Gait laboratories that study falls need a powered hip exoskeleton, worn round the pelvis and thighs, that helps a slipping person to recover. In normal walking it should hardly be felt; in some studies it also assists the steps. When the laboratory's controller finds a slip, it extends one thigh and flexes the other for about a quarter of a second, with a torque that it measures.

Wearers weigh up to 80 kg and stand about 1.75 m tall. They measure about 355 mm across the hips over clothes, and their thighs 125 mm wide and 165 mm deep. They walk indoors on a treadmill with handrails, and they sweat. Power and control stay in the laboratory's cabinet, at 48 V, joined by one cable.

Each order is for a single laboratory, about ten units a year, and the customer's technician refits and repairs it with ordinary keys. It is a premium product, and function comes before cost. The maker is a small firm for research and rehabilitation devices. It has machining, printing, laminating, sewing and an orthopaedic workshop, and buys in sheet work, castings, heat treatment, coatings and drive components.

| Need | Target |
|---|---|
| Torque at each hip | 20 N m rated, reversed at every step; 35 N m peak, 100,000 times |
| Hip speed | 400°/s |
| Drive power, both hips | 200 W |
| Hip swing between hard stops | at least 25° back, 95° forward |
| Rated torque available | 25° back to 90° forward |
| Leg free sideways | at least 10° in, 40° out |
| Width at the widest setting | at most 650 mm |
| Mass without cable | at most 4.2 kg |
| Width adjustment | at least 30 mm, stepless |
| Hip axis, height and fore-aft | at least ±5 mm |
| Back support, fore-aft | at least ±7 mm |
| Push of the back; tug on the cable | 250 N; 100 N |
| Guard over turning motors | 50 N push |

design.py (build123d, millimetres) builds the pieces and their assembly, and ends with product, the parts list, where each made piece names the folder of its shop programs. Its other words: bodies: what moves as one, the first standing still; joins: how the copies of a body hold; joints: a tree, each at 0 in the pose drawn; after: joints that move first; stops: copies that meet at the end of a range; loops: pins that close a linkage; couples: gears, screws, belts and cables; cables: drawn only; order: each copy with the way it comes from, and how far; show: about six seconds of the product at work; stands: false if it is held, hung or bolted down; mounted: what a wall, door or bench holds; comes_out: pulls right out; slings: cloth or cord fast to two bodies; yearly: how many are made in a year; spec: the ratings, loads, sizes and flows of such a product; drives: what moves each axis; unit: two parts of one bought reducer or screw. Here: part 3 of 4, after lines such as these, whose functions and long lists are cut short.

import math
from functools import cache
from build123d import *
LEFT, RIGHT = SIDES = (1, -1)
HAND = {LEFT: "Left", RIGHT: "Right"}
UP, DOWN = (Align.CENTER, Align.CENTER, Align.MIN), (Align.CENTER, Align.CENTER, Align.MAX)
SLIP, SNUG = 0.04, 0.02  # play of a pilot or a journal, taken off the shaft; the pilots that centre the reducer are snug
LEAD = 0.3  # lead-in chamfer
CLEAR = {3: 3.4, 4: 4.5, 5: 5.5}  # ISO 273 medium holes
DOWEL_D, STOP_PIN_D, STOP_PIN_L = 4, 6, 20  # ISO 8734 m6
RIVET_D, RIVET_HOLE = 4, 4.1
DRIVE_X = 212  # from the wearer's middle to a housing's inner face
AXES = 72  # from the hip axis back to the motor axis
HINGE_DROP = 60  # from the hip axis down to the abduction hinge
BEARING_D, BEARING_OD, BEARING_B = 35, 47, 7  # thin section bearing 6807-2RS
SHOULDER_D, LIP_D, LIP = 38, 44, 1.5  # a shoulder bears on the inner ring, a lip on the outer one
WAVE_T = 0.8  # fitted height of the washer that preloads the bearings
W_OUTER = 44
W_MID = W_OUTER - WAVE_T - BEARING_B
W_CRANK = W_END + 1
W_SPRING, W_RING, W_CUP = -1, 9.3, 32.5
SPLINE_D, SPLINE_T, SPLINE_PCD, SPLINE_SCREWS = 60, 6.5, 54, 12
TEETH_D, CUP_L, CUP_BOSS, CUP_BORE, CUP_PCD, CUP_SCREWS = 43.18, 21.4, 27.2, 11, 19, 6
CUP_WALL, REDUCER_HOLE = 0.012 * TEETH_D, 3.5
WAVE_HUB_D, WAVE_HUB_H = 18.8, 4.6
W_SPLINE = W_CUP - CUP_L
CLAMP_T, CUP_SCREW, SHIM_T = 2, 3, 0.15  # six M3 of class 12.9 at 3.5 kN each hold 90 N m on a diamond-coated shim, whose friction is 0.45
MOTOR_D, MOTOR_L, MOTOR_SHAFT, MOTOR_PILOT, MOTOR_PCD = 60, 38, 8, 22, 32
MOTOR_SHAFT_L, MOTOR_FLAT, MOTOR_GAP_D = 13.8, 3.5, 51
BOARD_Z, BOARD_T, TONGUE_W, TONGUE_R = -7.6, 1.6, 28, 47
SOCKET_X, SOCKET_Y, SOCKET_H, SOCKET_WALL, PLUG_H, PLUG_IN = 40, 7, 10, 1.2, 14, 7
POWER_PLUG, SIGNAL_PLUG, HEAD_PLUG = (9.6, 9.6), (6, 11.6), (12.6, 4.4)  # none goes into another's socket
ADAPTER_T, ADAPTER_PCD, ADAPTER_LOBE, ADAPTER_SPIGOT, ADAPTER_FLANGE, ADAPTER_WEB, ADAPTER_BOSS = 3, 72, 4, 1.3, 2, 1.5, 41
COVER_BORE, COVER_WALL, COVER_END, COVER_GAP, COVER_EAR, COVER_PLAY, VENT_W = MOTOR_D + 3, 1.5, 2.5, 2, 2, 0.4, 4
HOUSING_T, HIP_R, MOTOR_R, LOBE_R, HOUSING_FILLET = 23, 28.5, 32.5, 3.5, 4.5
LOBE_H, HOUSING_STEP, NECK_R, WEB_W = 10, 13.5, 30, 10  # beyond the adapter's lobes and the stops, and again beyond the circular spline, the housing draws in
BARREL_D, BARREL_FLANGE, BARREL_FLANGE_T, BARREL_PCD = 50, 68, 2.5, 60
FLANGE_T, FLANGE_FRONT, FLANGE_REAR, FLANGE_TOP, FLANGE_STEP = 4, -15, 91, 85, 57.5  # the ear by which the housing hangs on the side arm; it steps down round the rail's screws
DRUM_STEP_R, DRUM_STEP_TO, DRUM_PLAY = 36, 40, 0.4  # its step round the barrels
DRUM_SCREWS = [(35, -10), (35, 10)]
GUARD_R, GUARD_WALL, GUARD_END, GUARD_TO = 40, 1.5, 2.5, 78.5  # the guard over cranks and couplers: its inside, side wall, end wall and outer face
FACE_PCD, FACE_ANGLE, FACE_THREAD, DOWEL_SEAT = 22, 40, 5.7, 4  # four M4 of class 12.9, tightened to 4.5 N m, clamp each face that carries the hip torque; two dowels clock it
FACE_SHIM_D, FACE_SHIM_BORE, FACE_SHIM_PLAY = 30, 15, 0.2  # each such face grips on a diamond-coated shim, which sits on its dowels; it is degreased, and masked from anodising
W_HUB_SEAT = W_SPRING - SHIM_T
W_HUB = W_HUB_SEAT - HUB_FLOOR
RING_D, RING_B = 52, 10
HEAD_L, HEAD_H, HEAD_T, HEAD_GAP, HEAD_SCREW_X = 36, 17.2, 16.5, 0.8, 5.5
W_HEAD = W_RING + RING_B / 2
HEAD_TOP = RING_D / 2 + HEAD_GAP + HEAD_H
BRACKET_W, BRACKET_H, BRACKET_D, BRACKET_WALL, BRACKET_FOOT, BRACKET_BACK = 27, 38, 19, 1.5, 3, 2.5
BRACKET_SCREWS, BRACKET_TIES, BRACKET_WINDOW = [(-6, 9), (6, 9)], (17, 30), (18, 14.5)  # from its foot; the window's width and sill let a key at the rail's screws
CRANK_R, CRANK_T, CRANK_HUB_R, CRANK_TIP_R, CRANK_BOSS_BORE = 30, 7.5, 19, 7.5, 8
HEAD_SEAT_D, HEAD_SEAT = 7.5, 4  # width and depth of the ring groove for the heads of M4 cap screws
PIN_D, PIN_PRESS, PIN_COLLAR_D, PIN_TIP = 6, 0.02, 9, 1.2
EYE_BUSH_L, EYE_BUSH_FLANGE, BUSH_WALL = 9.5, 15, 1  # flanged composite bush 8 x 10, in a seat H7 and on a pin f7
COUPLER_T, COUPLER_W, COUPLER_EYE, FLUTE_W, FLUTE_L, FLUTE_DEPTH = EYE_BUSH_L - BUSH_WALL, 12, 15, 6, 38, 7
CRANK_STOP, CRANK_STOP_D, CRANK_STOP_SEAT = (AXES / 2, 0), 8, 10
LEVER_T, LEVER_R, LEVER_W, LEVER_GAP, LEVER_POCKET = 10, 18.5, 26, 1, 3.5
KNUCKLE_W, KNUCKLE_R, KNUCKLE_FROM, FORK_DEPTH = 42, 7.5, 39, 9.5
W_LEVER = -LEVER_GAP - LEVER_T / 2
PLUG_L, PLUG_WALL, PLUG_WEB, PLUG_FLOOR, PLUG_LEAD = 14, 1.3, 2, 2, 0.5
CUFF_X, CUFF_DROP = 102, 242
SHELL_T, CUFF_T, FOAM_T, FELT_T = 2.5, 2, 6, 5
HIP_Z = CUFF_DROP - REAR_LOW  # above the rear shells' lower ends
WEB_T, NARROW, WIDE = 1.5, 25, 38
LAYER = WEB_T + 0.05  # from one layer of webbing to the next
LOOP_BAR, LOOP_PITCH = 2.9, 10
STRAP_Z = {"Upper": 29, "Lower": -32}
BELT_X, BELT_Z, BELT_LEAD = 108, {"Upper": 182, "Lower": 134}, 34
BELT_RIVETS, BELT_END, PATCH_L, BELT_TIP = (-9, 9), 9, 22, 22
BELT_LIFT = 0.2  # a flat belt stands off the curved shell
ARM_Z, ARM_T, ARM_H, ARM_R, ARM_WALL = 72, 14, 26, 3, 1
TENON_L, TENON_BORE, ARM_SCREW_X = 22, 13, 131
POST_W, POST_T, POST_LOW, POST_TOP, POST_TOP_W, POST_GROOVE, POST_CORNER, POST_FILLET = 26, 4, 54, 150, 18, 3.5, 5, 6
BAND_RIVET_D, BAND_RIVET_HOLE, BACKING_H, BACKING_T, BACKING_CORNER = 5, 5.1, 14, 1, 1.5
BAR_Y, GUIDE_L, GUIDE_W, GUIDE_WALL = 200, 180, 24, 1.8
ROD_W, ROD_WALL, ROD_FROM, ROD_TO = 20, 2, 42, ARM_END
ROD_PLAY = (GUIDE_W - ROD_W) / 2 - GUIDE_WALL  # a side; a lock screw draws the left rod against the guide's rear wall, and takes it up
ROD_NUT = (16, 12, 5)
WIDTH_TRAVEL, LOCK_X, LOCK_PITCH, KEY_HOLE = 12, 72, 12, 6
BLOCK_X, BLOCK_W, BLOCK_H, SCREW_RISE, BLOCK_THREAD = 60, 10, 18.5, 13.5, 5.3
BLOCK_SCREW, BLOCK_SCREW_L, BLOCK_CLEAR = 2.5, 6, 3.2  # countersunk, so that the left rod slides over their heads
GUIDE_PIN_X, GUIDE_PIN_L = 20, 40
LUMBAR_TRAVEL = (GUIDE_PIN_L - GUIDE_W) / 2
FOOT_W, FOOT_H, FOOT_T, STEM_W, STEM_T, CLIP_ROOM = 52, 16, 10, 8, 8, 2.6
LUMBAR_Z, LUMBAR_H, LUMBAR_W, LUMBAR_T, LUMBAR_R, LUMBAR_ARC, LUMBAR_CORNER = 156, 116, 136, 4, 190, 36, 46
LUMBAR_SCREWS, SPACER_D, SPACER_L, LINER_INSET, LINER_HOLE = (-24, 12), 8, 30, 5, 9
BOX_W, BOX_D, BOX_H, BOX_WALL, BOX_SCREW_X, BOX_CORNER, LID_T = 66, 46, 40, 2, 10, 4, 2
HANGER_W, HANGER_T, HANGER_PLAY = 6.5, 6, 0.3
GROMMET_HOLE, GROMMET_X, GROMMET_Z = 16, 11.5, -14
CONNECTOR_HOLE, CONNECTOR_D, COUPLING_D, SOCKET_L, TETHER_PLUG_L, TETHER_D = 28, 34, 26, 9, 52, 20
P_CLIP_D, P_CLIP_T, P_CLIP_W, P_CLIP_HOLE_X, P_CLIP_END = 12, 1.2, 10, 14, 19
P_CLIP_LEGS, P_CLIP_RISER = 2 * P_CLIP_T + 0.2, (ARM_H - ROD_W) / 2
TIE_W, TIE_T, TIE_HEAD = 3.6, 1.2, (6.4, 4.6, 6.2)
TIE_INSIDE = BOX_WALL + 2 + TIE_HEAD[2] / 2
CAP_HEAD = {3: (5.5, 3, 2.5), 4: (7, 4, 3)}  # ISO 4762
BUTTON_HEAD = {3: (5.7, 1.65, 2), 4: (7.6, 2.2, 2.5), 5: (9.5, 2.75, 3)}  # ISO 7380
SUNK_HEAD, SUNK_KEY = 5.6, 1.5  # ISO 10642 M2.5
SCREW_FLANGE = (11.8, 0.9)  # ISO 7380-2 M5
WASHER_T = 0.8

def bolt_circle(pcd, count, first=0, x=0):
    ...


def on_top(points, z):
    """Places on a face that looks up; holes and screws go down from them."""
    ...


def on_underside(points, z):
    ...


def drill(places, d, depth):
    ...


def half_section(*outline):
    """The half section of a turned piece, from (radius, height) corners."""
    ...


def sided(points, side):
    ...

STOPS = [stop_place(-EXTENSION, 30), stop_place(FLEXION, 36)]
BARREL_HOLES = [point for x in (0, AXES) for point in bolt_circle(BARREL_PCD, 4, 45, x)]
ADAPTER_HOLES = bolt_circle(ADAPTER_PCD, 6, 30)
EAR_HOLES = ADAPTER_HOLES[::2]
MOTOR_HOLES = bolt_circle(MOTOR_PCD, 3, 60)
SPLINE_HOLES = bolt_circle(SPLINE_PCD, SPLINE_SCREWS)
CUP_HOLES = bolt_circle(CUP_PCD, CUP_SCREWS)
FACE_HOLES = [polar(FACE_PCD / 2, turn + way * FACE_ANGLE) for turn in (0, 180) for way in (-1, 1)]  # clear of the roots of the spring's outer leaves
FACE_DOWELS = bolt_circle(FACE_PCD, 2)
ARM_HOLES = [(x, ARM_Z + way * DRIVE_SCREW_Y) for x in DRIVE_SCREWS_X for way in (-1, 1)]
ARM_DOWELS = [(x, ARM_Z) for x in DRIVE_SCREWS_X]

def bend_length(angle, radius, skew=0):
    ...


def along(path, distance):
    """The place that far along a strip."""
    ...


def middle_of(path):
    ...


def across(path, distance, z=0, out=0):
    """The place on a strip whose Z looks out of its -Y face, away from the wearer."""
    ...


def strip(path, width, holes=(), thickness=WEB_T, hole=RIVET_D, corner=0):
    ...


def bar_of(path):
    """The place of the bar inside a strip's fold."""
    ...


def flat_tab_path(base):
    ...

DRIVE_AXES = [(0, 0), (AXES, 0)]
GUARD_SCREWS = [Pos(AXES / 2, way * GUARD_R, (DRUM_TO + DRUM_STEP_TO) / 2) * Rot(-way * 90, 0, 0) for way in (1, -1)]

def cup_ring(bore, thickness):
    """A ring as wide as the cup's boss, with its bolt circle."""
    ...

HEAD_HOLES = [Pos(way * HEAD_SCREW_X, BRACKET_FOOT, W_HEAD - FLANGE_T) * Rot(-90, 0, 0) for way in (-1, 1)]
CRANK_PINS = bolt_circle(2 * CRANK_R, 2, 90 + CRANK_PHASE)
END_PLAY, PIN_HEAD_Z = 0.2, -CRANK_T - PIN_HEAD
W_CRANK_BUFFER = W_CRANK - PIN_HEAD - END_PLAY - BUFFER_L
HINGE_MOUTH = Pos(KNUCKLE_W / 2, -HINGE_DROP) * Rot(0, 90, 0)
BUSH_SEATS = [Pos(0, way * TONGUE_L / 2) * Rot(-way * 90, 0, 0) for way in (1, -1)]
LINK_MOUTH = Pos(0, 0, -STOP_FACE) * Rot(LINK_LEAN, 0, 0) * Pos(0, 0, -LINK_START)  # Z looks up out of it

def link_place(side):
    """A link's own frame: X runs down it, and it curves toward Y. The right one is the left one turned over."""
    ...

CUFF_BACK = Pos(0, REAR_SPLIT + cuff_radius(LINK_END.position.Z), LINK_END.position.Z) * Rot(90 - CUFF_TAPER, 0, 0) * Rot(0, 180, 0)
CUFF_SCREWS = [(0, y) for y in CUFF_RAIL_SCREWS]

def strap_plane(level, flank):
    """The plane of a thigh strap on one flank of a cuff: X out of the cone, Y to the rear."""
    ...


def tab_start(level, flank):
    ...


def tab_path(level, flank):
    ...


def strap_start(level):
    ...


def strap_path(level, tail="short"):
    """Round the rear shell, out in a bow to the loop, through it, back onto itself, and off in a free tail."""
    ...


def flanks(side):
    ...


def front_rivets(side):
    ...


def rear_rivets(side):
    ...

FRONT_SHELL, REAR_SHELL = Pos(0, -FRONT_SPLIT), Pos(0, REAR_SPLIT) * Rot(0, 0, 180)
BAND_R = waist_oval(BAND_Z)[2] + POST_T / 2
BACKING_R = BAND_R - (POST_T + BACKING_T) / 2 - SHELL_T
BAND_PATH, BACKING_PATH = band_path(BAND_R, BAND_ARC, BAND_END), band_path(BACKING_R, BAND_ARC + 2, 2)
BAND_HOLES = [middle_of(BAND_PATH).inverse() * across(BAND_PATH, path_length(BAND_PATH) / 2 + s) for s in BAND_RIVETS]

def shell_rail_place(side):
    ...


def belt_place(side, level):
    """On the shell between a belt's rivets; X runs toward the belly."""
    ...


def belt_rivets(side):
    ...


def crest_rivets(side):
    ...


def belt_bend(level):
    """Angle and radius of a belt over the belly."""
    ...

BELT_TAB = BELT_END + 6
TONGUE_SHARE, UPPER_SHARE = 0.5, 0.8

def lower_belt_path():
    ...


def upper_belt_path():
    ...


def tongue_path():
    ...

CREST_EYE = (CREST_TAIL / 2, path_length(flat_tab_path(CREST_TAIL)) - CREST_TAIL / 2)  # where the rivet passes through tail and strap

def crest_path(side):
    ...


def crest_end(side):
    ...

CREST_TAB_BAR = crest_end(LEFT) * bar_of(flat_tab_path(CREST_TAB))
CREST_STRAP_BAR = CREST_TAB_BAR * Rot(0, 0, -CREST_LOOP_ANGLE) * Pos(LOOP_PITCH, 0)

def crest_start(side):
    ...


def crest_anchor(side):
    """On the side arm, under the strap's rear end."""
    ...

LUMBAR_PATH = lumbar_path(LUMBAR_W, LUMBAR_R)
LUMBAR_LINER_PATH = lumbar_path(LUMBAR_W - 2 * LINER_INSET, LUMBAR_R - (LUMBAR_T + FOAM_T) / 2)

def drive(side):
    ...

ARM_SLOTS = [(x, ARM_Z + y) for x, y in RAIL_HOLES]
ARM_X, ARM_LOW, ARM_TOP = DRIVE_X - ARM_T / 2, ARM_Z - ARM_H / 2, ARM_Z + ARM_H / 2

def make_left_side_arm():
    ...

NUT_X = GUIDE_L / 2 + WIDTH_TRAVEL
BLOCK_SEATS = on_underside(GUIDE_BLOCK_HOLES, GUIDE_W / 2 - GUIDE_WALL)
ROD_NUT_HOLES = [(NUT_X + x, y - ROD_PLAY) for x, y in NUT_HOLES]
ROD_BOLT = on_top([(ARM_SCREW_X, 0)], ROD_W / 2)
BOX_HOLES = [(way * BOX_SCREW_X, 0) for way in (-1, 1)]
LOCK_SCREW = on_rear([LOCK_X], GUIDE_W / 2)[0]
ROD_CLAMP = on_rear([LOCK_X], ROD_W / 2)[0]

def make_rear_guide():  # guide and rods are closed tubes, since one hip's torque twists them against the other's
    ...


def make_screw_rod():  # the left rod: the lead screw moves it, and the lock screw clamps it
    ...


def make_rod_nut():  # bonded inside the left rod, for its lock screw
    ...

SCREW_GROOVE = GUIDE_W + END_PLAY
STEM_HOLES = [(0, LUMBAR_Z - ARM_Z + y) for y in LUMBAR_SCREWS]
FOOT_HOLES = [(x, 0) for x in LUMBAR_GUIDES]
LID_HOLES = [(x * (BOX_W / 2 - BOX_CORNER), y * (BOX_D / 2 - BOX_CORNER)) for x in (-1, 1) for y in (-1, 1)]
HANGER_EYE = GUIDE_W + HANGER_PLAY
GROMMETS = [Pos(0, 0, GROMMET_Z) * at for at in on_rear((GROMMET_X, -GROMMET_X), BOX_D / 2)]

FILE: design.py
# The leads of both drives meet the tether here. Its end walls run on as two hangers round the square guide, which so takes a tug on the tether; the screws only place it.
def make_tether_box():
    with BuildPart() as box:
        with BuildSketch():
            RectangleRounded(BOX_W, BOX_D, BOX_CORNER)
        extrude(amount=-BOX_H)
        fillet(box.faces().sort_by(Axis.Z)[-1].edges(), 1.5)
        for way in (1, -1):
            with BuildSketch(Plane.YZ.offset(way * BOX_W / 2)):
                with Locations((0, HANGER_EYE / 2)):
                    RectangleRounded(HANGER_EYE + 2 * HANGER_T, HANGER_EYE + 2 * HANGER_T, BOX_CORNER)
                    Rectangle(HANGER_EYE, HANGER_EYE, mode=Mode.SUBTRACT)
                with Locations((HANGER_EYE / 2, HANGER_EYE), (-HANGER_EYE / 2, HANGER_EYE)):  # reliefs for the guide's corners
                    Circle(1, mode=Mode.SUBTRACT)
            extrude(amount=-way * HANGER_W)
        with BuildSketch(Plane.XY.offset(-BOX_H)):
            RectangleRounded(BOX_W - 2 * BOX_WALL, BOX_D - 2 * BOX_WALL, BOX_CORNER - BOX_WALL)
        extrude(amount=BOX_H - BOX_WALL, mode=Mode.SUBTRACT)
        with Locations(*on_top(LID_HOLES, -BOX_H)):
            Cylinder(BOX_CORNER - 0.5, 11, align=UP)
        drill(on_underside(LID_HOLES, -BOX_H), 2.3, 10)
        drill(on_top(BOX_HOLES, 0), CLEAR[4], BOX_WALL)
        drill(GROMMETS, GROMMET_HOLE, BOX_WALL)
    return box.part


def make_connector_plate():
    with BuildPart() as plate:
        with BuildSketch():
            RectangleRounded(BOX_W, BOX_D, BOX_CORNER)
        extrude(amount=LID_T)
        drill(on_top(LID_HOLES, LID_T), CLEAR[3], LID_T)
        drill([Pos(0, 0, LID_T)], CONNECTOR_HOLE + 0.4, LID_T)
    return plate.part


# ======== Bought pieces

def plain_ring(bore, outside, height):
    with BuildPart() as part:
        Cylinder(outside / 2, height, align=UP)
        Cylinder(bore / 2, height, align=UP, mode=Mode.SUBTRACT)
    return part.part


def socket_screw(outline, key, depth):
    with BuildPart() as screw:
        revolve(half_section((0, outline[0][1]), *outline, (0, outline[-1][1])), Axis.Z)
        with BuildSketch(Plane.XY.offset(outline[-1][1])):
            RegularPolygon(key / 2, 6, major_radius=False)
        extrude(amount=-depth, mode=Mode.SUBTRACT)
    return screw.part


def shank(d, length):
    return [(0.38 * d, -length), (d / 2, 0.12 * d - length), (d / 2, 0)]


@cache
def make_cap_screw(d, length):
    head, high, key = CAP_HEAD[d]
    return socket_screw([*shank(d, length), (head / 2, 0), (head / 2, 0.9 * high), (0.45 * head, high)], key, 0.55 * high)


@cache
def make_button_screw(d, length):
    head, high, key = BUTTON_HEAD[d]
    return socket_screw([*shank(d, length), (head / 2, 0), (head / 2, 0.15 * high), (0.44 * head, 0.5 * high), (0.33 * head, 0.82 * high), (0.65 * key, high)], key, 0.6 * high)


@cache
def make_flange_screw(length):
    (head, high, key), (flange, rim) = BUTTON_HEAD[5], SCREW_FLANGE
    return socket_screw([*shank(5, length), (flange / 2, 0), (flange / 2, rim), (0.45 * head, rim), (0.35 * head, 0.8 * high), (0.65 * key, high)], key, 0.6 * high)


def make_block_screw():
    cone = (SUNK_HEAD - BLOCK_SCREW) / 2
    return socket_screw([*shank(BLOCK_SCREW, BLOCK_SCREW_L)[:2], (BLOCK_SCREW / 2, -cone), (SUNK_HEAD / 2, 0)], SUNK_KEY, 0.7 * cone)


def make_set_screw():
    return socket_screw(shank(3, 5), 1.5, 2)


def make_tapping_screw():
    with BuildPart() as screw:
        revolve(half_section((0, -9.5), (0.3, -9.5), (1.45, -7.2), (1.45, 0), (2.75, 0), (2.75, 1.4), (1.8, 2.4), (0, 2.4)), Axis.Z)
        with Locations(Pos(0, 0, 2.4), Pos(0, 0, 2.4) * Rot(0, 0, 90)):
            Box(3, 0.7, 1.4, align=DOWN, mode=Mode.SUBTRACT)
    return screw.part


@cache
def make_rivet(grip):
    with BuildPart() as rivet:
        with BuildSketch(Plane.XZ):
            with BuildLine():
                RadiusArc((0, 2.4), (3.5, 0), 3.75)
                Polyline((3.5, 0), (RIVET_D / 2, 0), (RIVET_D / 2, -grip), (3.5, -grip))
                RadiusArc((3.5, -grip), (0, -grip - 2.4), 3.75)
                Line((0, -grip - 2.4), (0, 2.4))
            make_face()
        revolve(axis=Axis.Z)
    return rivet.part


BAND_GRIP = BACKING_T + SHELL_T + POST_T


@cache
def make_band_rivet():  # its flat head lies toward the wearer, and its hollow tip is rolled over on the band
    r = BAND_RIVET_D / 2
    with BuildPart() as rivet:
        revolve(half_section((0, -BAND_GRIP - 1.2), (3.5, -BAND_GRIP - 1.2), (4.5, -BAND_GRIP - 0.5), (4.5, -BAND_GRIP), (r, -BAND_GRIP), (r, 0), (4, 0), (3.8, 0.7), (3, 1),
                             (2.1, 0.7), (1.75, 0), (1.75, -1), (0, -1.8)), Axis.Z)
    return rivet.part


@cache
def make_dowel(d, length):  # the end with the lead goes in first
    lead = d / 5
    with BuildPart() as dowel:
        revolve(half_section((0, 0), (d / 2 - lead * math.tan(math.radians(15)), 0), (d / 2, lead), (d / 2, length), (0, length)), Axis.Z)
        fillet(dowel.edges().filter_by(GeomType.CIRCLE).sort_by(Axis.Z)[-1], 0.08 * d)
    return dowel.part


def make_e_clip(size):
    groove, outside, thickness, _ = size
    with BuildPart() as clip:
        with BuildSketch():
            Circle(outside / 2)
            Circle(groove / 2, mode=Mode.SUBTRACT)
            Rectangle(outside, 0.82 * groove, align=(Align.MAX, Align.CENTER), mode=Mode.SUBTRACT)
        extrude(amount=thickness)
    return clip.part


def make_lock_nut():
    with BuildPart() as nut:
        with BuildSketch():
            RegularPolygon(3.5, 6, major_radius=False)
        extrude(amount=3.2)
        Cylinder(3.3, 5, align=UP)
        chamfer(nut.edges().sort_by(Axis.Z)[-1], 0.5)
        drill([Pos(0, 0, 5)], 4, 5)
    return nut.part


def make_washer():
    return plain_ring(4.3, 9, WASHER_T)


def make_end_washer():  # ISO 7093 M3
    return plain_ring(3.2, 9, WASHER_T)


def make_spacer(length):
    return plain_ring(4.3, SPACER_D, length)


def make_wave_washer():  # drawn flat at its fitted height
    return plain_ring(BEARING_OD - 5.5, BEARING_OD - 0.5, WAVE_T)


RACE_IN, RACE_OUT = 39, 42.6


def make_bearing_outer_ring():  # with the balls and both seals
    r, seal = BEARING_OD / 2, RACE_IN / 2 + 0.05
    with BuildPart() as outer:
        revolve(half_section((RACE_OUT / 2, 0), (r - LEAD, 0), (r, LEAD), (r, BEARING_B - LEAD), (r - LEAD, BEARING_B), (RACE_OUT / 2, BEARING_B),
                        (RACE_OUT / 2, BEARING_B - LEAD), (seal, BEARING_B - LEAD), (seal, LEAD), (RACE_OUT / 2, LEAD)), Axis.Z)
    return outer.part


def make_bearing_inner_ring():
    with BuildPart() as inner:
        add(plain_ring(BEARING_D, RACE_IN, BEARING_B))
        chamfer(inner.edges().filter_by(GeomType.CIRCLE).sort_by(SortBy.RADIUS)[:2], LEAD)
    return inner.part


@cache
def make_flanged_bush(bore, length, flange):
    r, outer, end = bore / 2, bore / 2 + BUSH_WALL, BUSH_WALL - length
    with BuildPart() as bush:
        revolve(half_section((r, end), (outer - 0.2, end), (outer, end + 0.6), (outer, 0), (flange / 2, 0), (flange / 2, BUSH_WALL), (r + 0.6, BUSH_WALL), (r, BUSH_WALL - 0.6)), Axis.Z)
    return bush.part


def make_friction_shim():
    return cup_ring(CUP_BORE + 0.5, SHIM_T)


@cache
def make_face_shim():  # under each crank, and on both sides of the hub's floor
    with BuildPart() as shim:
        add(plain_ring(FACE_SHIM_BORE, FACE_SHIM_D, SHIM_T))
        drill(on_top(FACE_HOLES, SHIM_T), CLEAR[4], SHIM_T)
        drill(on_top(FACE_DOWELS, SHIM_T), DOWEL_D + FACE_SHIM_PLAY, SHIM_T)
    return shim.part


def make_circular_spline():  # the fine teeth are drawn as smooth faces
    with BuildPart() as spline:
        Cylinder(SPLINE_D / 2, SPLINE_T, align=UP)
        chamfer(spline.edges().filter_by(GeomType.CIRCLE), 0.6)
        Hole(0.501 * TEETH_D)
        with Locations(*SPLINE_HOLES):
            Hole(REDUCER_HOLE / 2)
    return spline.part


CUP_BOSS_T = 7 * CUP_WALL


def make_flexspline():
    r, t, low, boss = 0.4965 * TEETH_D, CUP_WALL, -CUP_L, CUP_BOSS / 2
    with BuildPart() as cup:
        revolve(half_section((CUP_BORE / 2, low), (boss, low), (boss, low + t / 2), (r - 4 * t, low + t / 2), (r - t / 2, low + 4 * t), (r - t / 2, -t), (r, 0),
                        (r, SPLINE_T), (r - 1.5 * t, SPLINE_T), (r - 1.5 * t, low + 4.5 * t), (r - 4.5 * t, low + 1.5 * t), (boss, low + 1.5 * t),
                        (boss, low + CUP_BOSS_T), (CUP_BORE / 2, low + CUP_BOSS_T)), Axis.Z)
        with Locations(*CUP_HOLES):
            Hole(REDUCER_HOLE / 2)
    return cup.part


SET_SCREW_Z = SPLINE_T + WAVE_HUB_H / 2
SET_SCREW_AXES = [Pos(0, 0, SET_SCREW_Z) * turn for turn in (Rot(90, 0, 0), Rot(0, 90, 0))]


@cache
def make_wave_generator():  # the Oldham coupling between hub and plug is drawn as one with them
    ball, race = 0.07 * TEETH_D, 0.41 * TEETH_D
    with BuildPart() as plug:
        Cylinder(0.475 * TEETH_D, SPLINE_T - 0.3, align=UP)
        with Locations((0, 0, SPLINE_T / 2)):
            add(plain_ring(2 * race - 0.8 * ball, 2 * race + 0.8 * ball, SPLINE_T), mode=Mode.SUBTRACT)
            with PolarLocations(race, 23):
                Sphere(ball / 2)
        Cylinder(WAVE_HUB_D / 2, SPLINE_T + WAVE_HUB_H, align=UP)
        Hole(MOTOR_SHAFT / 2)
        drill([at * Pos(0, 0, WAVE_HUB_D / 2) for at in SET_SCREW_AXES], 3, WAVE_HUB_D / 2)
    return plug.part


MOTOR_FLANGE_T, STATOR_Z, STATOR_L, STATOR_TUBE, STATOR_TEETH, ROTOR_SHAFT, MAGNETS = 6, -15, 15, 20, 12, 10, 14
MOTOR_SOCKETS = {size: Pos(SOCKET_X, way * SOCKET_Y, BOARD_Z - SOCKET_H) * Rot(180, 0, 0) for size, way in ((POWER_PLUG, 1), (SIGNAL_PLUG, -1))}


def plug_outline(size, tight=0):
    """A plug's section, with the rib that keys it."""
    with BuildSketch() as outline:
        Rectangle(size[0], size[1] + tight)
        with Locations((size[0] / 2, size[1] / 5)):
            Rectangle(1.2, 1.5)
    return outline.sketch


@cache
def make_motor_stator():
    with BuildPart() as stator:
        Cylinder(MOTOR_D / 2 - 2, MOTOR_FLANGE_T, align=DOWN)
        Cylinder(MOTOR_PILOT / 2 - SNUG / 2, ADAPTER_T - 0.5, align=UP)
        Cylinder(STATOR_TUBE / 2, STATOR_L - STATOR_Z + 3, align=DOWN)
        with BuildSketch(Plane.XY.offset(STATOR_Z)):
            Circle(MOTOR_GAP_D / 2 - 0.5)
            Circle(MOTOR_GAP_D / 2 - 2, mode=Mode.SUBTRACT)
            with PolarLocations(0, STATOR_TEETH):
                Rectangle(MOTOR_GAP_D / 2 - 1, 3, align=(Align.MIN, Align.CENTER))
            with PolarLocations(MOTOR_GAP_D / 2, STATOR_TEETH, 180 / STATOR_TEETH):
                Rectangle(5, 2, mode=Mode.SUBTRACT)
            Circle(STATOR_TUBE / 2 + 4)
        extrude(amount=-STATOR_L)
        Hole(ROTOR_SHAFT / 2 + 0.03)
        drill(on_top(MOTOR_HOLES, 0), 4, MOTOR_FLANGE_T)
    return stator.part


@cache
def make_motor_windings():
    with BuildPart() as coils:
        for k in range(STATOR_TEETH):
            with BuildSketch(Plane(Rot(0, 0, 360 * k / STATOR_TEETH) * Pos(STATOR_TUBE / 2 + 4.2, 0, STATOR_Z - STATOR_L / 2) * Rot(0, 90, 0))):
                RectangleRounded(STATOR_L + 5, 7, 2.5)
                Rectangle(STATOR_L, 3, mode=Mode.SUBTRACT)
            extrude(amount=8.5)
        with Locations((0, 0, STATOR_Z + 2)):
            add(plain_ring(STATOR_TUBE + 12, STATOR_TUBE + 18, 1.5))
    return coils.part


@cache
def make_motor_board():  # Hall sensors, encoder, and the sockets for the phases and the signals
    with BuildPart() as board:
        with BuildSketch(Plane.XY.offset(BOARD_Z)):
            Circle(MOTOR_D / 2 - 1)
            Rectangle(TONGUE_R, TONGUE_W, align=(Align.MIN, Align.CENTER))
            Circle(STATOR_TUBE / 2, mode=Mode.SUBTRACT)
        extrude(amount=BOARD_T)
        for size, at in MOTOR_SOCKETS.items():
            with Locations(at):
                Box(size[0] + 2 * SOCKET_WALL, size[1] + 2 * SOCKET_WALL, SOCKET_H, align=DOWN)
            extrude(at * plug_outline(size), amount=-PLUG_IN, mode=Mode.SUBTRACT)
    return board.part


def make_plug(size):
    with BuildPart() as plug:
        extrude(Pos(0, 0, -PLUG_IN) * plug_outline(size, 0.05), amount=PLUG_H)
    return plug.part


@cache
def make_motor_rotor():
    with BuildPart() as rotor:
        Cylinder(MOTOR_D / 2, MOTOR_L, align=DOWN)
        chamfer(rotor.edges().sort_by(Axis.Z)[0], 1.5)
        drill([Pos()], MOTOR_D, 1.5 - BOARD_Z)
        drill([Pos()], MOTOR_D - 4, MOTOR_L - 2.5)
        with BuildSketch(Plane.XY.offset(STATOR_Z)):
            with PolarLocations(MOTOR_GAP_D / 2, MAGNETS):
                Rectangle(3, 9, align=(Align.MIN, Align.CENTER))
        extrude(amount=-STATOR_L)
        drill(on_underside(bolt_circle(MOTOR_D * 0.6, 6), -MOTOR_L), 10, 2.5)
        revolve(half_section((0, -MOTOR_L), (ROTOR_SHAFT / 2 + 3, -MOTOR_L), (ROTOR_SHAFT / 2 + 3, STATOR_Z - STATOR_L - 3.05), (ROTOR_SHAFT / 2, STATOR_Z - STATOR_L - 3.05),
                        (ROTOR_SHAFT / 2, ADAPTER_T), (MOTOR_SHAFT / 2 - 0.01, ADAPTER_T), (MOTOR_SHAFT / 2 - 0.01, MOTOR_SHAFT_L - LEAD),
                        (MOTOR_SHAFT / 2 - LEAD, MOTOR_SHAFT_L), (0, MOTOR_SHAFT_L)), Axis.Z)
        with Locations(*[Rot(0, 0, turn) * Pos(MOTOR_FLAT, 0, ADAPTER_T + 0.5) for turn in (0, 90)]):
            Box(1, MOTOR_SHAFT, MOTOR_SHAFT_L, align=(Align.MIN, Align.CENTER, Align.MIN), mode=Mode.SUBTRACT)
        drill([Pos(0, 0, MOTOR_SHAFT_L)], 3, 7)
    return rotor.part


def make_encoder_ring():  # made to order on a light drum; the stock ring of this size is steel with a bore of 30
    return plain_ring(SHOULDER_D, RING_D, RING_B)


HEAD_CABLE_Y = HEAD_H - 5
HEAD_SOCKET = Pos(HEAD_L / 2, HEAD_CABLE_Y) * Rot(0, 90, 0)


def make_read_head():  # Y points away from the ring
    with BuildPart() as head:
        Box(HEAD_L, HEAD_H, HEAD_T, align=(Align.CENTER, Align.MIN, Align.CENTER))
        chamfer(head.edges().filter_by(Axis.Z), 1.5)
        extrude(HEAD_SOCKET * plug_outline(HEAD_PLUG), amount=-PLUG_IN, mode=Mode.SUBTRACT)
        drill([Pos(way * HEAD_SCREW_X, HEAD_H) * Rot(-90, 0, 0) for way in (-1, 1)], 3, 4)
    return head.part


LOCK_GRIP = GUIDE_W + 0.5


def make_lock_pin():
    with BuildPart() as pin:
        revolve(half_section((0, -LOCK_GRIP - 7), (PIN_D / 2 - 0.9, -LOCK_GRIP - 7), (PIN_D / 2, -LOCK_GRIP - 6.1), (PIN_D / 2, 0), (5, 0), (5, 2), (PIN_D / 2, 2),
                        (PIN_D / 2, 15), (4, 15), (4, 17), (0, 17)), Axis.Z)
        with Locations(*on_top(bolt_circle(4.8, 2), -LOCK_GRIP - 1.1)):
            Sphere(1.1)
    return pin.part


def make_lock_pin_handle():
    with BuildPart() as handle:
        with BuildSketch(Plane.XY.offset(2)):
            SlotOverall(32, 12)
        extrude(amount=13)
        fillet(handle.edges().filter_by(Axis.Z, reverse=True), 1.5)
        Hole(PIN_D / 2)
    return handle.part


def make_p_clip():
    r, bend = (P_CLIP_D + P_CLIP_T) / 2, 1 + P_CLIP_T / 2
    fall = math.degrees(math.asin((r + P_CLIP_T - P_CLIP_LEGS - bend) / (r + bend)))
    path = [(P_CLIP_END, -270 - fall, r), (0.01, 90 + fall, bend), (P_CLIP_END - (r + bend) * math.cos(math.radians(fall)), 0, 0)]
    with BuildPart() as clip:
        add(Pos(P_CLIP_END, 0, P_CLIP_T / 2) * Rot(-90, 0, 0) * Rot(0, 0, 180) * Rot(180, 0, 0) * strip(path, P_CLIP_W, thickness=P_CLIP_T))
        drill([Pos(P_CLIP_HOLE_X, 0, P_CLIP_LEGS + 0.1)], 4.4, P_CLIP_LEGS + 0.2)
    return clip.part


def make_grommet():
    with BuildPart() as grommet:
        with Locations((0, 0, 0), (0, 0, -BOX_WALL - 2)):
            Cylinder(GROMMET_HOLE / 2 + 2.5, 2, align=UP)
        fillet(grommet.edges().filter_by(GeomType.CIRCLE), 0.8)
        Cylinder(GROMMET_HOLE / 2, BOX_WALL, align=DOWN)
        Hole(P_CLIP_D / 2)
    return grommet.part


def make_cable_tie():  # closed round a bundle along Z, its tail cut off
    r = P_CLIP_D / 2
    with BuildPart() as tie:
        with BuildSketch():
            Circle(r + TIE_T)
            Rectangle(r + TIE_T, r + TIE_T, align=(Align.MAX, Align.MAX))
            Circle(r, mode=Mode.SUBTRACT)
            Rectangle(r, r, align=(Align.MAX, Align.MAX), mode=Mode.SUBTRACT)
        extrude(amount=TIE_W / 2, both=True)
        with Locations((-r - TIE_T / 2, -r)):
            Box(*TIE_HEAD, align=(Align.CENTER, Align.MAX, Align.CENTER))
    return tie.part


POWER_CONTACTS, SIGNAL_CONTACTS = [(0, 0), *bolt_circle(7.2, 6)], [*bolt_circle(13.4, 15), *bolt_circle(17.8, 15, 12)]


def make_tether_socket():  # the panel's outer face lies on z = 0; the crimped contacts click in from -z, so that each lead comes out on its own
    with BuildPart() as socket:
        revolve(half_section((0, -SOCKET_L), (CONNECTOR_HOLE / 2, -SOCKET_L), (CONNECTOR_HOLE / 2, 0), (CONNECTOR_D / 2, 0), (CONNECTOR_D / 2, 2), (COUPLING_D / 2, 2),
                        (COUPLING_D / 2, 12), (COUPLING_D / 2 - 2, 12), (COUPLING_D / 2 - 2, 4), (0, 4)), Axis.Z)
        with Locations((COUPLING_D / 2 - 2, 0, 4)):  # key
            Box(2, 2.5, 8, align=UP)
        drill(on_top(POWER_CONTACTS, 4), 1.6, 6)
        drill(on_top(SIGNAL_CONTACTS, 4), 0.8, 6)
    return socket.part


def make_socket_nut():
    with BuildPart() as nut:
        with BuildSketch():
            RegularPolygon(CONNECTOR_D / 2 - 1, 6, major_radius=False)
            Circle(CONNECTOR_HOLE / 2, mode=Mode.SUBTRACT)
        extrude(amount=4)
    return nut.part


def make_tether_plug():
    with BuildPart() as plug:
        revolve(half_section((COUPLING_D / 2, 3), (CONNECTOR_D / 2 - 1.5, 3), (CONNECTOR_D / 2 - 1, 4), (CONNECTOR_D / 2 - 1, 18), (COUPLING_D / 2 + 1, 20), (COUPLING_D / 2 + 1, 36),
                        (TETHER_D / 2 + 1.5, TETHER_PLUG_L), (0, TETHER_PLUG_L), (0, 12), (COUPLING_D / 2, 12)), Axis.Z)
    return plug.part


def strap_loop(width):
    """Its two bars lie along Z, one at the origin and one at X = LOOP_PITCH."""
    with BuildPart() as loop:
        with BuildSketch(Plane.XZ, mode=Mode.PRIVATE) as line:
            RectangleRounded(LOOP_PITCH, width + 2 * LOOP_BAR + 1, LOOP_BAR, align=(Align.MIN, Align.CENTER))
        with BuildSketch():
            Circle(LOOP_BAR / 2)
        sweep(path=line.sketch.face().outer_wire())
    return loop.part


@cache
def make_narrow_loop():
    return strap_loop(NARROW)


def make_wide_loop():
    return strap_loop(WIDE)


# ======== Places and order of assembly

PLACES, BODIES, JOINS, ORDER = {}, {"frame": []}, [], []
HIPS = Pos(0, 0, HIP_Z)
OUT, IN = (0, 0, 1), (0, 0, -1)
FLIP = Rot(180, 0, 0)
FOAM_JOIN, FELT_JOIN = "weld", "sew"
WEB_SET = 1.4  # a layer of webbing under a rivet's head
RIVET_STACKS = {"Strap rivet": (CUFF_T, 1), "Tab rivet": (CUFF_T, 2), "Belt rivet": (SHELL_T, 2), "Crest rivet": (SHELL_T, 2), "Eye rivet": (0, 2),
                "End rivet": (SHELL_T, 1)}  # shell, and layers of webbing
RIVET_GRIPS = {name: round(shell + layers * WEB_SET, 1) for name, (shell, layers) in RIVET_STACKS.items()}


def xyz(vector):
    return [round(value, 3) + 0 for value in vector]


def heading(at, way=OUT):
    return xyz((at * Pos(*way)).position - at.position)


def note(name, body, at):
    PLACES.setdefault(name, []).append(at)
    BODIES.setdefault(body, []).append(f"{name}-{len(PLACES[name])}")
    return BODIES[body][-1]


def fit(steps, body, name, *places, way=OUT, travel=40, join=None, **how):
    """Puts copies of a piece in their places, each from `way` in its own frame; `join` is (copy, kind). Gives the last copy's name."""
    for k, at in enumerate(places):
        copy = note(name, body, at)
        if k and steps[-1].get("from") == heading(at, way):
            steps[-1]["put"].append(copy)
        else:
            steps.append({"put": [copy], **(how or {"from": heading(at, way), "travel": travel})})
        if join:
            JOINS.append([copy, *join])
    return copy


def fit_unit(steps, parts, at, way=OUT, travel=60):
    """Puts in the (name, body) parts of one bought unit together."""
    steps.append({"put": [note(name, body, at) for name, body in parts], "from": heading(at, way), "travel": travel})
    return steps[-1]["put"]


def fit_group(steps, name, group, at, way=OUT, travel=80):
    steps += [{"group": name, "steps": group}, {"put": [f"@{name}"], "from": heading(at, way), "travel": travel}]


def nearest(name, at):
    distances = [(place.position - at.position).length for place in PLACES[name]]
    return f"{name}-{distances.index(min(distances)) + 1}"


def on(frame, places):
    return [frame * at for at in places]


def body_of(side):
    """What a drive's housing stands on: the left half slides in the rear guide."""
    return "left half" if side == LEFT else "frame"


def named(side, what):
    return f"{HAND[side].lower()} {what}"


def fit_bearing(steps, fixed, turning, at, way=OUT):
    return fit_unit(steps, [("Bearing outer ring", fixed), ("Bearing inner ring", turning)], at, way)


def fit_barrel(steps, side, axis, turning):  # the washer parts the outer rings; its force returns through the balls and the shoulders of shaft and crank
    group, fixed = [], body_of(side)
    barrel = fit(group, fixed, "Barrel", axis * Pos(0, 0, HOUSING_T))
    JOINS.append([fit_bearing(group, fixed, turning, axis * Pos(0, 0, W_OUTER), IN)[0], barrel, "glue"])
    fit(group, fixed, "Wave washer", axis * Pos(0, 0, W_OUTER - WAVE_T), way=IN)
    fit_group(steps, f"{turning} barrel", group, axis)
    fit(steps, fixed, "Cap screw M3x8", *on(axis, on_top(BARREL_HOLES[:4], HOUSING_T + BARREL_FLANGE_T)))


def fit_crank(steps, side, axis, body):
    group = []
    fit(steps, body, "Face shim", axis * Pos(0, 0, W_CRANK))
    crank_copy = fit(group, body, f"{HAND[side]} crank", axis * Pos(0, 0, W_CRANK))
    fit(group, body, "Crank pin", *on(axis, on_top(sided(CRANK_PINS, side), W_CRANK + CRANK_T)), way=IN, join=(crank_copy, "press"))
    fit_group(steps, f"{body} arms", group, axis)
    fit(steps, body, "Cap screw M4x8", *on(axis, on_top(FACE_HOLES, W_CRANK + CRANK_T - HEAD_SEAT)))


def fit_hip_shaft(steps, side, hip):
    fixed, turning = body_of(side), named(side, "hip")
    fit_bearing(steps, fixed, turning, hip * Pos(0, 0, LIP))
    shaft, spring = [], []
    hub = fit(shaft, turning, "Hip hub", hip)
    fit(shaft, turning, "Encoder ring", hip * Pos(0, 0, W_RING), way=IN, join=(hub, "glue"))
    fit_bearing(shaft, fixed, turning, hip * Pos(0, 0, W_MID))
    spring_copy = fit(spring, turning, "Torsion spring", hip * Pos(0, 0, W_SPRING))
    fit(spring, named(side, "hip"), "Dowel 4x8", *on(hip, on_top(FACE_DOWELS, W_CRANK - DOWEL_SEAT)), join=(spring_copy, "press"))
    fit(spring, turning, "Dowel 4x10", *on(hip, on_underside(FACE_DOWELS, W_SPRING + DOWEL_SEAT)), join=(spring_copy, "press"))
    fit(spring, turning, "Face shim", hip * Pos(0, 0, W_HUB_SEAT), way=IN)
    fit_group(shaft, named(side, "doweled spring"), spring, hip)
    fit_group(steps, named(side, "hip shaft"), shaft, hip)
    fit(steps, turning, "Face shim", hip * Pos(0, 0, W_HUB - SHIM_T), way=IN)
    fit(steps, turning, "Lever", upright(side) * Pos(0, 0, W_LEVER), way=IN)
    fit(steps, turning, "Cap screw M4x10", *on(hip, on_underside(FACE_HOLES, W_LEVER - LEVER_T / 2 + HEAD_SEAT)))


def fit_reducer(steps, side, axis):
    fixed, turning, gear = body_of(side), named(side, "reducer output"), axis * Pos(0, 0, W_SPLINE) * FLIP
    fit(steps, fixed, "Circular spline", gear)
    fit(steps, fixed, "Cap screw M3x12", *on(gear, on_top(SPLINE_HOLES, SPLINE_T)))
    output = []
    shaft = fit(output, turning, "Output shaft", axis * Pos(0, 0, W_CUP))
    fit(output, turning, "Dowel 4x8", *on(axis, on_top(FACE_DOWELS, W_CRANK - DOWEL_SEAT)), join=(shaft, "press"))
    fit(output, turning, "Friction shim", axis * Pos(0, 0, W_CUP), way=IN)
    fit(output, turning, "Flexspline", gear)
    fit(output, turning, "Clamp ring", gear * Pos(0, 0, CUP_BOSS_T - CUP_L))
    fit(output, turning, "Cap screw M3x12", *on(gear, on_top(CUP_HOLES, CUP_BOSS_T + CLAMP_T - CUP_L)))
    fit_bearing(output, fixed, turning, axis * Pos(0, 0, W_MID))
    fit_group(steps, named(side, "output"), output, axis)


def fit_motor(steps, side, axis):
    fixed, rotor, group, generator = body_of(side), named(side, "rotor"), [], []
    face, gear = axis * Pos(0, 0, -ADAPTER_T), axis * Pos(0, 0, W_SPLINE) * FLIP
    fit_unit(group, [("Motor stator", fixed), ("Motor windings", fixed), ("Motor board", fixed), ("Motor rotor", rotor)], face)
    fit(group, fixed, "Motor adapter", axis)
    fit(group, fixed, "Button screw M4x8", *on(axis, on_top(MOTOR_HOLES, 0)))
    fit(generator, rotor, "Wave generator", gear)
    fit(generator, rotor, "Set screw", *[gear * at * Pos(0, 0, MOTOR_FLAT + 5) for at in SET_SCREW_AXES])
    fit_group(group, named(side, "wave generator"), generator, axis)
    fit(group, rotor, "End washer", axis * Pos(0, 0, W_SPLINE))
    fit(group, rotor, "Button screw M3x6", axis * Pos(0, 0, W_SPLINE + WASHER_T))
    fit_group(steps, named(side, "motor"), group, axis, IN)
    fit(steps, fixed, "Cap screw M3x8", *on(axis, on_underside([hole for hole in ADAPTER_HOLES if hole not in EAR_HOLES], -ADAPTER_FLANGE)))
    fit(steps, fixed, "Motor cover", axis * Pos(0, 0, -ADAPTER_FLANGE), way=IN, travel=60)
    fit(steps, fixed, "Cap screw M3x10", *on(axis, on_underside(EAR_HOLES, -ADAPTER_FLANGE - COVER_EAR)), travel=60)


def read_head_place(side):
    return upright(side) * Pos(0, HEAD_TOP - HEAD_H, W_HEAD) * Rot(0, 90 - 90 * side, 0)


def fit_read_head(steps, side):
    fixed, group, foot = body_of(side), [], upright(side) * Pos(0, HEAD_TOP, FLANGE_T)
    fit(group, fixed, "Head bracket", foot)
    fit(group, fixed, "Read head", read_head_place(side), way=(0, -1, 0))
    fit(group, fixed, "Cap screw M3x6", *on(foot, HEAD_HOLES), travel=50)
    fit_group(steps, named(side, "read head"), group, foot, (0, 1, 0))
    fit(steps, fixed, "Cap screw M3x6", *on(foot, on_top(BRACKET_SCREWS, BRACKET_BACK)))


def upright(side):
    """A drive's frame with Y up on either side."""
    return HIPS * drive(side) * Rot(0, 0, 90 - 90 * side)


def crank_pin_places(side, x):
    return dict(zip(("upper", "lower"), on(HIPS * drive(side) * Pos(x, 0), on_top(sided(CRANK_PINS, side), W_CRANK + CRANK_T + BUSH_WALL))))


def drive_steps(side):  # every screw of a drive, set screws too, goes in with medium thread lock
    steps, fixed, hip = [], body_of(side), HIPS * drive(side)
    axes = {named(side, "hip"): hip, named(side, "reducer output"): hip * Pos(AXES, 0)}
    housing_copy = fit(steps, fixed, f"{HAND[side]} housing", hip)
    post = fit(steps, fixed, "Stop post", hip * Pos(*CRANK_STOP), join=(housing_copy, "press"))
    fit(steps, fixed, "Stop buffer", hip * Pos(*CRANK_STOP, W_CRANK_BUFFER), join=(post, "press"))
    fit_hip_shaft(steps, side, hip)
    fit_reducer(steps, side, hip * Pos(AXES, 0))
    for turning, axis in axes.items():
        fit_barrel(steps, side, axis, turning)
    fit(steps, fixed, f"{HAND[side]} drive cover", hip, travel=60)
    fit(steps, fixed, "Cap screw M3x35", *on(hip, on_top(DRUM_SCREWS, DRUM_STEP_TO)), travel=50)
    for turning, axis in axes.items():
        fit_crank(steps, side, axis, turning)
    for level, at in crank_pin_places(side, 0).items():
        group, body = [], named(side, f"{level} coupler")
        turned = (level == "upper") != (side == LEFT)  # the scallops look at the other coupler
        coupler = fit(group, body, "Coupler", at * Pos(AXES * turned, 0) * Rot(0, 0, 180 * turned))
        fit(group, body, "Coupler bush", *on(at, on_underside(DRIVE_AXES, 0)), join=(coupler, "press"))
        fit_group(steps, body, group, at)
        for turning, eye in zip(axes, on(at, on_top(DRIVE_AXES, COUPLER_T + END_PLAY))):
            fit(steps, turning, "Crank clip", eye, way=(1, 0, 0), travel=15, join=(nearest("Crank pin", eye), "snap"))
    fit(steps, fixed, "Crank guard", hip, travel=60)
    fit(steps, fixed, "Tapping screw", *on(hip, [at * Pos(0, 0, GUARD_WALL) for at in GUARD_SCREWS]))
    fit_motor(steps, side, hip * Pos(AXES, 0))
    fit_read_head(steps, side)
    for seat in on(hip, on_underside(sided(STOPS, side), 0)):
        pin = fit(steps, fixed, "Stop pin", seat * Pos(0, 0, -LOBE_H), join=(housing_copy, "press"))
        fit(steps, fixed, "Stop buffer", seat, join=(pin, "press"))
    fit(steps, fixed, "Dowel 4x10", *on(hip, on_underside(sided(ARM_DOWELS, side), FLANGE_T)), join=(housing_copy, "press"))
    return steps


RODS = HIPS * Pos(0, BAR_Y, ARM_Z)
BAR = RODS * Pos(0, -ROD_PLAY)
CARRIAGE = BAR * Pos(0, -GUIDE_W / 2 - LUMBAR_TRAVEL) * Rot(90, 0, 0)
BOX = BAR * Pos(0, 0, -GUIDE_W / 2)
CONNECTOR = BOX * Pos(0, 0, -BOX_H - LID_T) * FLIP

WIDTH_SCREW = BAR * Pos(BLOCK_X, 0, GUIDE_W / 2 + SCREW_RISE) * Rot(0, 90, 0)
LUMBAR_SCREW = BAR * Pos(0, GUIDE_W / 2) * Rot(90, 0, 0)


def half(side):
    return RODS * Rot(0, 0, 90 - 90 * side)


def p_clip_place(side):
    return half(side) * Pos(ARM_SCREW_X + P_CLIP_HOLE_X, 0, ARM_H / 2) * Rot(0, 0, 180)


def fit_adjusting_screw(steps, body, at):
    screw = fit(steps, body, "Adjusting screw", at, way=IN, travel=60)
    fit(steps, body, "E-clip", at * Pos(0, 0, SCREW_GROOVE) * Rot(0, 0, 180 if at is WIDTH_SCREW else 90), way=(1, 0, 0), travel=20, join=(screw, "snap"))
    fit(steps, body, "Knob", at, way=IN, join=(screw, "press"))


def fit_side_arm(steps, side):
    group, body, arm_copy = [], body_of(side), f"{HAND[side]} side arm-1"
    fit(group, body, f"{HAND[side]} side arm", HIPS)
    fit(group, body, f"{HAND[side]} arm cap", HIPS * Pos(0, 0, ARM_LOW), way=IN, join=(arm_copy, "glue"))
    rod = fit(group, body, "Screw rod" if side == LEFT else "Pin rod", half(side), way=(-1, 0, 0), join=(arm_copy, "glue"))
    if side == LEFT:
        fit(group, body, "Rod nut", RODS * ROD_CLAMP * Pos(0, 0, -ROD_WALL - ROD_NUT[2]), way=(-1, 0, 0), travel=50, join=(rod, "glue"))
    fit(group, body, "Clip spacer", half(side) * ROD_BOLT[0])
    fit(group, body, "P-clip", p_clip_place(side))
    fit(group, body, "Washer", p_clip_place(side) * Pos(P_CLIP_HOLE_X, 0, P_CLIP_LEGS))
    fit(group, body, "Button screw M4x35", p_clip_place(side) * Pos(P_CLIP_HOLE_X, 0, P_CLIP_LEGS + WASHER_T), travel=50)
    for name, z in (("Washer", 0), ("Lock nut", WASHER_T)):
        fit(group, body, name, *on(half(side), on_underside([(ARM_SCREW_X, 0)], -ROD_W / 2 - z)))
    if side == LEFT:
        fit(group, body, "Lead nut", BAR * Pos(NUT_X, 0, GUIDE_W / 2))
        fit(group, body, "Cap screw M3x6", *on(RODS, on_underside(ROD_NUT_HOLES, ROD_W / 2 - ROD_WALL)))
    fit_group(steps, named(side, "arm"), group, half(side), (1, 0, 0))


def fit_rear_bar(steps):  # the short screws of block and lead nut go in with thread lock
    fit(steps, "frame", "Rear guide", BAR)
    block = []
    fit(block, "frame", "Screw block", BAR * Pos(BLOCK_X, 0, GUIDE_W / 2))
    fit_adjusting_screw(block, "width screw", WIDTH_SCREW)
    fit_group(steps, "width adjuster", block, BAR, travel=20)
    fit(steps, "frame", "Block screw with thread lock", *on(BAR, BLOCK_SEATS))
    fit_side_arm(steps, LEFT)
    fit(steps, "width lock", "Flange screw M5x8", BAR * LOCK_SCREW)
    hung = []
    box = fit(hung, "frame", "Tether box", BOX)
    fit(hung, "frame", "Grommet", *on(BOX, GROMMETS), join=(box, "snap"))
    fit_group(steps, "tether box", hung, BOX, (-1, 0, 0), (GUIDE_L + BOX_W) / 2 + 10)
    fit_side_arm(steps, RIGHT)
    pin, _ = fit_unit(steps, [("Lock pin", "frame"), ("Lock pin handle", "frame")], BAR * Pos(-LOCK_X, 0, GUIDE_W / 2) * Rot(0, 0, 90))
    JOINS.append([pin, "Rear guide-1", "snap"])  # its balls lock below the guide until the button is pressed


def fit_lumbar_pad(steps):
    fit_adjusting_screw(steps, "lumbar screw", LUMBAR_SCREW)
    group, pins = [], on(CARRIAGE, on_underside(FOOT_HOLES[::2], FOOT_T))
    carriage = fit(group, "lumbar pad", "Lumbar carriage", CARRIAGE)
    fit(group, "lumbar pad", "Guide pin", *pins, way=IN, travel=70, join=(carriage, "press"))
    fit_group(steps, "lumbar carriage", group, CARRIAGE)
    for at in pins:
        fit(steps, "lumbar pad", "E-clip", at * Pos(0, 0, FOOT_T + GUIDE_PIN_L) * Rot(0, 0, -90), way=(1, 0, 0), travel=20, join=(nearest("Guide pin", at), "snap"))
    fit(steps, "lumbar pad", "Spacer", *on(CARRIAGE, on_top(STEM_HOLES, FOOT_T)))
    back = CARRIAGE * Pos(0, LUMBAR_Z - ARM_Z, FOOT_T + SPACER_L) * Rot(90, 0, 0)
    shell = fit(steps, "lumbar pad", "Lumbar shell", back * Pos(0, LUMBAR_T / 2) * middle_of(LUMBAR_PATH).inverse(), way=(0, 1, 0))
    fit(steps, "lumbar pad", "Button screw M4x40", *on(CARRIAGE, on_top(STEM_HOLES, FOOT_T + SPACER_L + LUMBAR_T + 0.04)))
    fit(steps, "lumbar pad", "Lumbar liner", back * Pos(0, LUMBAR_T + FOAM_T / 2) * middle_of(LUMBAR_LINER_PATH).inverse(), way=(0, 1, 0), join=(shell, FOAM_JOIN))


def fit_tether_box(steps):
    fit(steps, "frame", "Button screw M4x12", *on(BOX, on_top(BOX_HOLES, GUIDE_WALL)))
    for name, z in (("Washer", 0), ("Lock nut", WASHER_T)):
        fit(steps, "frame", name, *on(BOX, on_underside(BOX_HOLES, -BOX_WALL - z)), travel=50)
    for at, turn in zip(on(BOX, GROMMETS), (180, 90)):  # drawn tight on the leads behind each grommet, they take a pull off the socket
        fit(steps, "frame", "Cable tie", at * Pos(0, 0, -TIE_INSIDE) * Rot(0, 0, turn), in_place="tied")
    lid = []
    fit(lid, "frame", "Connector plate", CONNECTOR * Pos(0, 0, -LID_T))
    fit(lid, "frame", "Tether socket", CONNECTOR)
    fit(lid, "frame", "Socket nut", CONNECTOR * Pos(0, 0, -LID_T) * FLIP)
    fit_group(steps, "connector", lid, CONNECTOR)
    fit(steps, "frame", "Tapping screw", *on(CONNECTOR, on_top(LID_HOLES, 0)))
    fit(steps, "frame", "Tether plug", CONNECTOR)


def fit_drive(steps, side):
    body, hip = body_of(side), HIPS * drive(side)
    fit_group(steps, named(side, "drive"), drive_steps(side), hip, travel=120)
    fit(steps, body, "Button screw M4x10", *on(hip, on_top(sided(ARM_HOLES, side), FLANGE_T)))
    for name, at in zip(("Power plug", "Signal plug"), on(hip * Pos(AXES, 0, -ADAPTER_T), MOTOR_SOCKETS.values())):
        fit(steps, body, name, at, travel=20, join=(nearest("Motor board", hip), "press"))  # latched
    fit(steps, body, "Head plug", read_head_place(side) * HEAD_SOCKET, travel=15, join=(nearest("Read head", hip), "press"))  # latched
    fit(steps, body, "Arm rail", hip * Pos(0, side * ARM_Z, -ARM_T), way=IN)


def fit_rivets(steps, body, name, places, sag, shell, webbing):
    """Two through each piece of webbing, from places on a shell's outside; the inner head's rim meets the hollow face that much early."""
    for k, at in enumerate(places):
        rivet = fit(steps, body, name, at * Pos(0, 0, RIVET_GRIPS[name] - RIVET_STACKS[name][0] - sag), travel=20)
        JOINS.extend([rivet, held, "stake"] for held in (shell, webbing[k // 2]))


def fit_loop(steps, body, name, first, second):
    """Between two bars; webbing is then threaded through it."""
    return fit(steps, body, name, Plane(first.position, x_dir=second.position - first.position, z_dir=heading(first)).location, way=(0, -1, 0))


def belt_start(side, level):
    return HIPS * belt_place(side, level) * Pos(-BELT_END, -BELT_LIFT - WEB_T / 2)


TONGUE_START = belt_start(LEFT, "Upper") * along(upper_belt_path(), BELT_END + BELT_LEAD + (1 - TONGUE_SHARE) * bend_length(*belt_bend("Upper"))) * Pos(-2, -LAYER)
BELT_BARS = {"Upper": TONGUE_START * bar_of(tongue_path()), "Lower": belt_start(LEFT, "Lower") * bar_of(lower_belt_path())}


def fit_waist_shell(steps, side):
    group, body, post = [], body_of(side), HIPS * shell_rail_place(side)
    shell = fit(group, body, f"{HAND[side]} waist shell", HIPS)
    rail = fit(group, body, "Shell rail", post, way=(0, -1, 0))
    backing = fit(group, body, "Backing strip", post * Pos(0, BAND_R - BACKING_R) * middle_of(BACKING_PATH).inverse(), way=heading(middle_of(BACKING_PATH), (0, 1, 0)))
    for at in on(post, BAND_HOLES):
        rivet = fit(group, body, "Rail rivet", at * Pos(0, 0, POST_T / 2), way=IN, travel=20)
        JOINS.extend([rivet, held, "stake"] for held in (backing, rail))
    if side == LEFT:
        loop = fit_loop(group, body, "Crest loop", HIPS * CREST_TAB_BAR, HIPS * CREST_STRAP_BAR)
        end = fit(group, body, "Crest tab", HIPS * crest_end(side), join=(loop, "linked"), in_place="threaded")
        strap = fit(group, body, "Left crest strap", HIPS * crest_start(side), join=(loop, "linked"), in_place="threaded")
        fit(group, body, "Eye rivet", HIPS * crest_start(side) * across(crest_path(side), CREST_EYE[0], out=LAYER / 2 + WEB_SET), travel=20, join=(strap, "stake"))
    else:
        end = fit(group, body, "Right crest strap", HIPS * crest_start(side), in_place="threaded")
    fit_rivets(group, body, "Crest rivet" if side == LEFT else "End rivet", on(HIPS, crest_rivets(side)), 0.12, shell, [end])
    ends = []
    for level in BELT_Z:
        if side == LEFT:
            belt = fit(group, body, f"{level} belt", belt_start(side, level), in_place="threaded")
            ends.append(fit(group, body, "Belt patch", HIPS * belt_place(side, level) * Pos(0, -BELT_LIFT - LAYER) * Rot(90, 0, 0), join=(belt, "sew")))
        else:
            loop = fit_loop(group, body, "Belt loop", belt_start(side, level) * bar_of(flat_tab_path(BELT_TAB)), BELT_BARS[level])
            ends.append(fit(group, body, "Belt tab", belt_start(side, level), join=(loop, "linked"), in_place="threaded"))
    fit_rivets(group, body, "Belt rivet", on(HIPS, belt_rivets(side)), 0.12, shell, ends)
    fit(group, body, "Waist liner", HIPS * Rot(0, 0, 90 - 90 * side), way=(-1, 0, 0), travel=120, join=(shell, FELT_JOIN))
    fit_group(steps, named(side, "waist shell"), group, post, travel=200)
    fit(steps, body, "Flange screw M5x25", *on(HIPS * drive(side), on_top(sided(ARM_SLOTS, side), 0)))
    fit(steps, body, "Washer", HIPS * crest_anchor(side) * Pos(0, 0, WEB_T))
    fit(steps, body, "Button screw M4x8", HIPS * crest_anchor(side) * Pos(0, 0, WEB_T + WASHER_T))


def hinge_place(side):
    return Pos(side * (DRIVE_X + W_LEVER), 0, HIP_Z - HINGE_DROP)


def cuff_place(side):
    return Pos(side * CUFF_X, 0, HIP_Z - CUFF_DROP)


def cuff_steps(side):
    steps, front, body, cuff = [], [], named(side, "thigh"), cuff_place(side)
    back, tabs, straps = cuff * CUFF_BACK, [], []
    rear = fit(steps, body, "Rear shell", cuff * REAR_SHELL)
    fit(steps, body, f"{HAND[side]} cuff rail", back)
    fit(steps, body, "Flange screw M5x8", *on(back, on_underside(CUFF_SCREWS, -CUFF_T - 0.28)))
    shell = fit(front, body, f"{HAND[side]} front shell", cuff * FRONT_SHELL)
    for level in STRAP_Z:
        for flank, way in flanks(side).items():
            tab_at, strap_at = on(cuff * strap_plane(level, way), (tab_start(level, flank), strap_start(level)))
            loop = fit_loop(front, body, "Thigh loop", tab_at * bar_of(tab_path(level, flank)), strap_at * bar_of(strap_path(level)))
            tabs.append(fit(front, body, f"{level} {flank} tab", tab_at, join=(loop, "linked"), in_place="threaded"))
            straps.append((f"{HAND[side]} {flank} strap" if level == "Upper" else f"{HAND[way]} lower strap", strap_at, loop))
    fit_rivets(front, body, "Tab rivet", on(cuff * FRONT_SHELL, front_rivets(side)), 0.08, shell, tabs)
    fit(front, body, "Front liner", cuff * FRONT_SHELL, way=(0, 1, 0), travel=80, join=(shell, FOAM_JOIN))
    fit_group(steps, named(side, "front shell"), front, cuff, (0, -1, 0))
    straps = [fit(steps, body, name, at, join=(loop, "tie"), in_place="threaded") for name, at, loop in straps]  # cinched round the bar and closed by hook and loop
    fit_rivets(steps, body, "Strap rivet", on(cuff * REAR_SHELL, rear_rivets(side)), 0.08, rear, straps)
    fit(steps, body, "Rear liner", cuff * REAR_SHELL, path=[[0, -10, 0], [0, 0, 150]], join=(rear, FOAM_JOIN))
    return steps


def fit_leg(steps, side):  # the screws that clamp polypropylene go in with thread lock, since the plastic settles
    leg, head, body, hinge = [], [], named(side, "thigh"), hinge_place(side)
    lapped = fit(leg, body, "Lapped link half", hinge * link_place(side))
    plain = fit(leg, body, "Plain link half", hinge * link_place(side), way=IN, join=(lapped, "glue"))
    head_copy = fit(head, body, "Link head", hinge)
    fit(head, body, "Hinge bush", *on(hinge, BUSH_SEATS), join=(head_copy, "press"))
    fit_group(leg, named(side, "link head"), head, LINK_MOUTH)
    fit_group(leg, named(side, "cuff"), cuff_steps(side), hinge, (-side, 0, 0), PLUG_L + 6)
    JOINS.extend([plug, link_half, "glue"] for plug in (head_copy, f"{HAND[side]} cuff rail-1") for link_half in (lapped, plain))
    fit_group(steps, named(side, "leg"), leg, hinge, IN)
    pin_at = upright(side) * Pos(0, 0, W_LEVER) * Rot(0, 90 - 90 * side, 0) * HINGE_MOUTH * Rot(0, 180, 0)
    pin = fit(steps, named(side, "hip"), "Hinge pin", pin_at, way=IN, travel=60)
    fit(steps, named(side, "hip"), "E-clip", pin_at * Pos(0, 0, KNUCKLE_W + END_PLAY) * Rot(0, 0, 90 + 90 * side), way=(1, 0, 0), travel=12, join=(pin, "snap"))


fit_rear_bar(ORDER)
fit_lumbar_pad(ORDER)
fit_tether_box(ORDER)
for fit_side in (fit_drive, fit_waist_shell, fit_leg):
    for side in SIDES:
        fit_side(ORDER, side)
fit(ORDER, "left half", "Belt tongue", TONGUE_START, join=("Upper belt-1", "sew"), in_place="threaded")


if __name__ == "__main__":
    assembly = Compound(children=[
        *[at * make_rear_guide() for at in PLACES["Rear guide"]],  # Rear guide
        *[at * make_left_side_arm() for at in PLACES["Left side arm"]],  # Left side arm
        *[at * make_rod_nut() for at in PLACES["Rod nut"]],  # Rod nut
        *[at * make_screw_rod() for at in PLACES["Screw rod"]],  # Screw rod
        *[at * make_p_clip() for at in PLACES["P-clip"]],  # P-clip
        *[at * make_washer() for at in PLACES["Washer"]],  # Washer
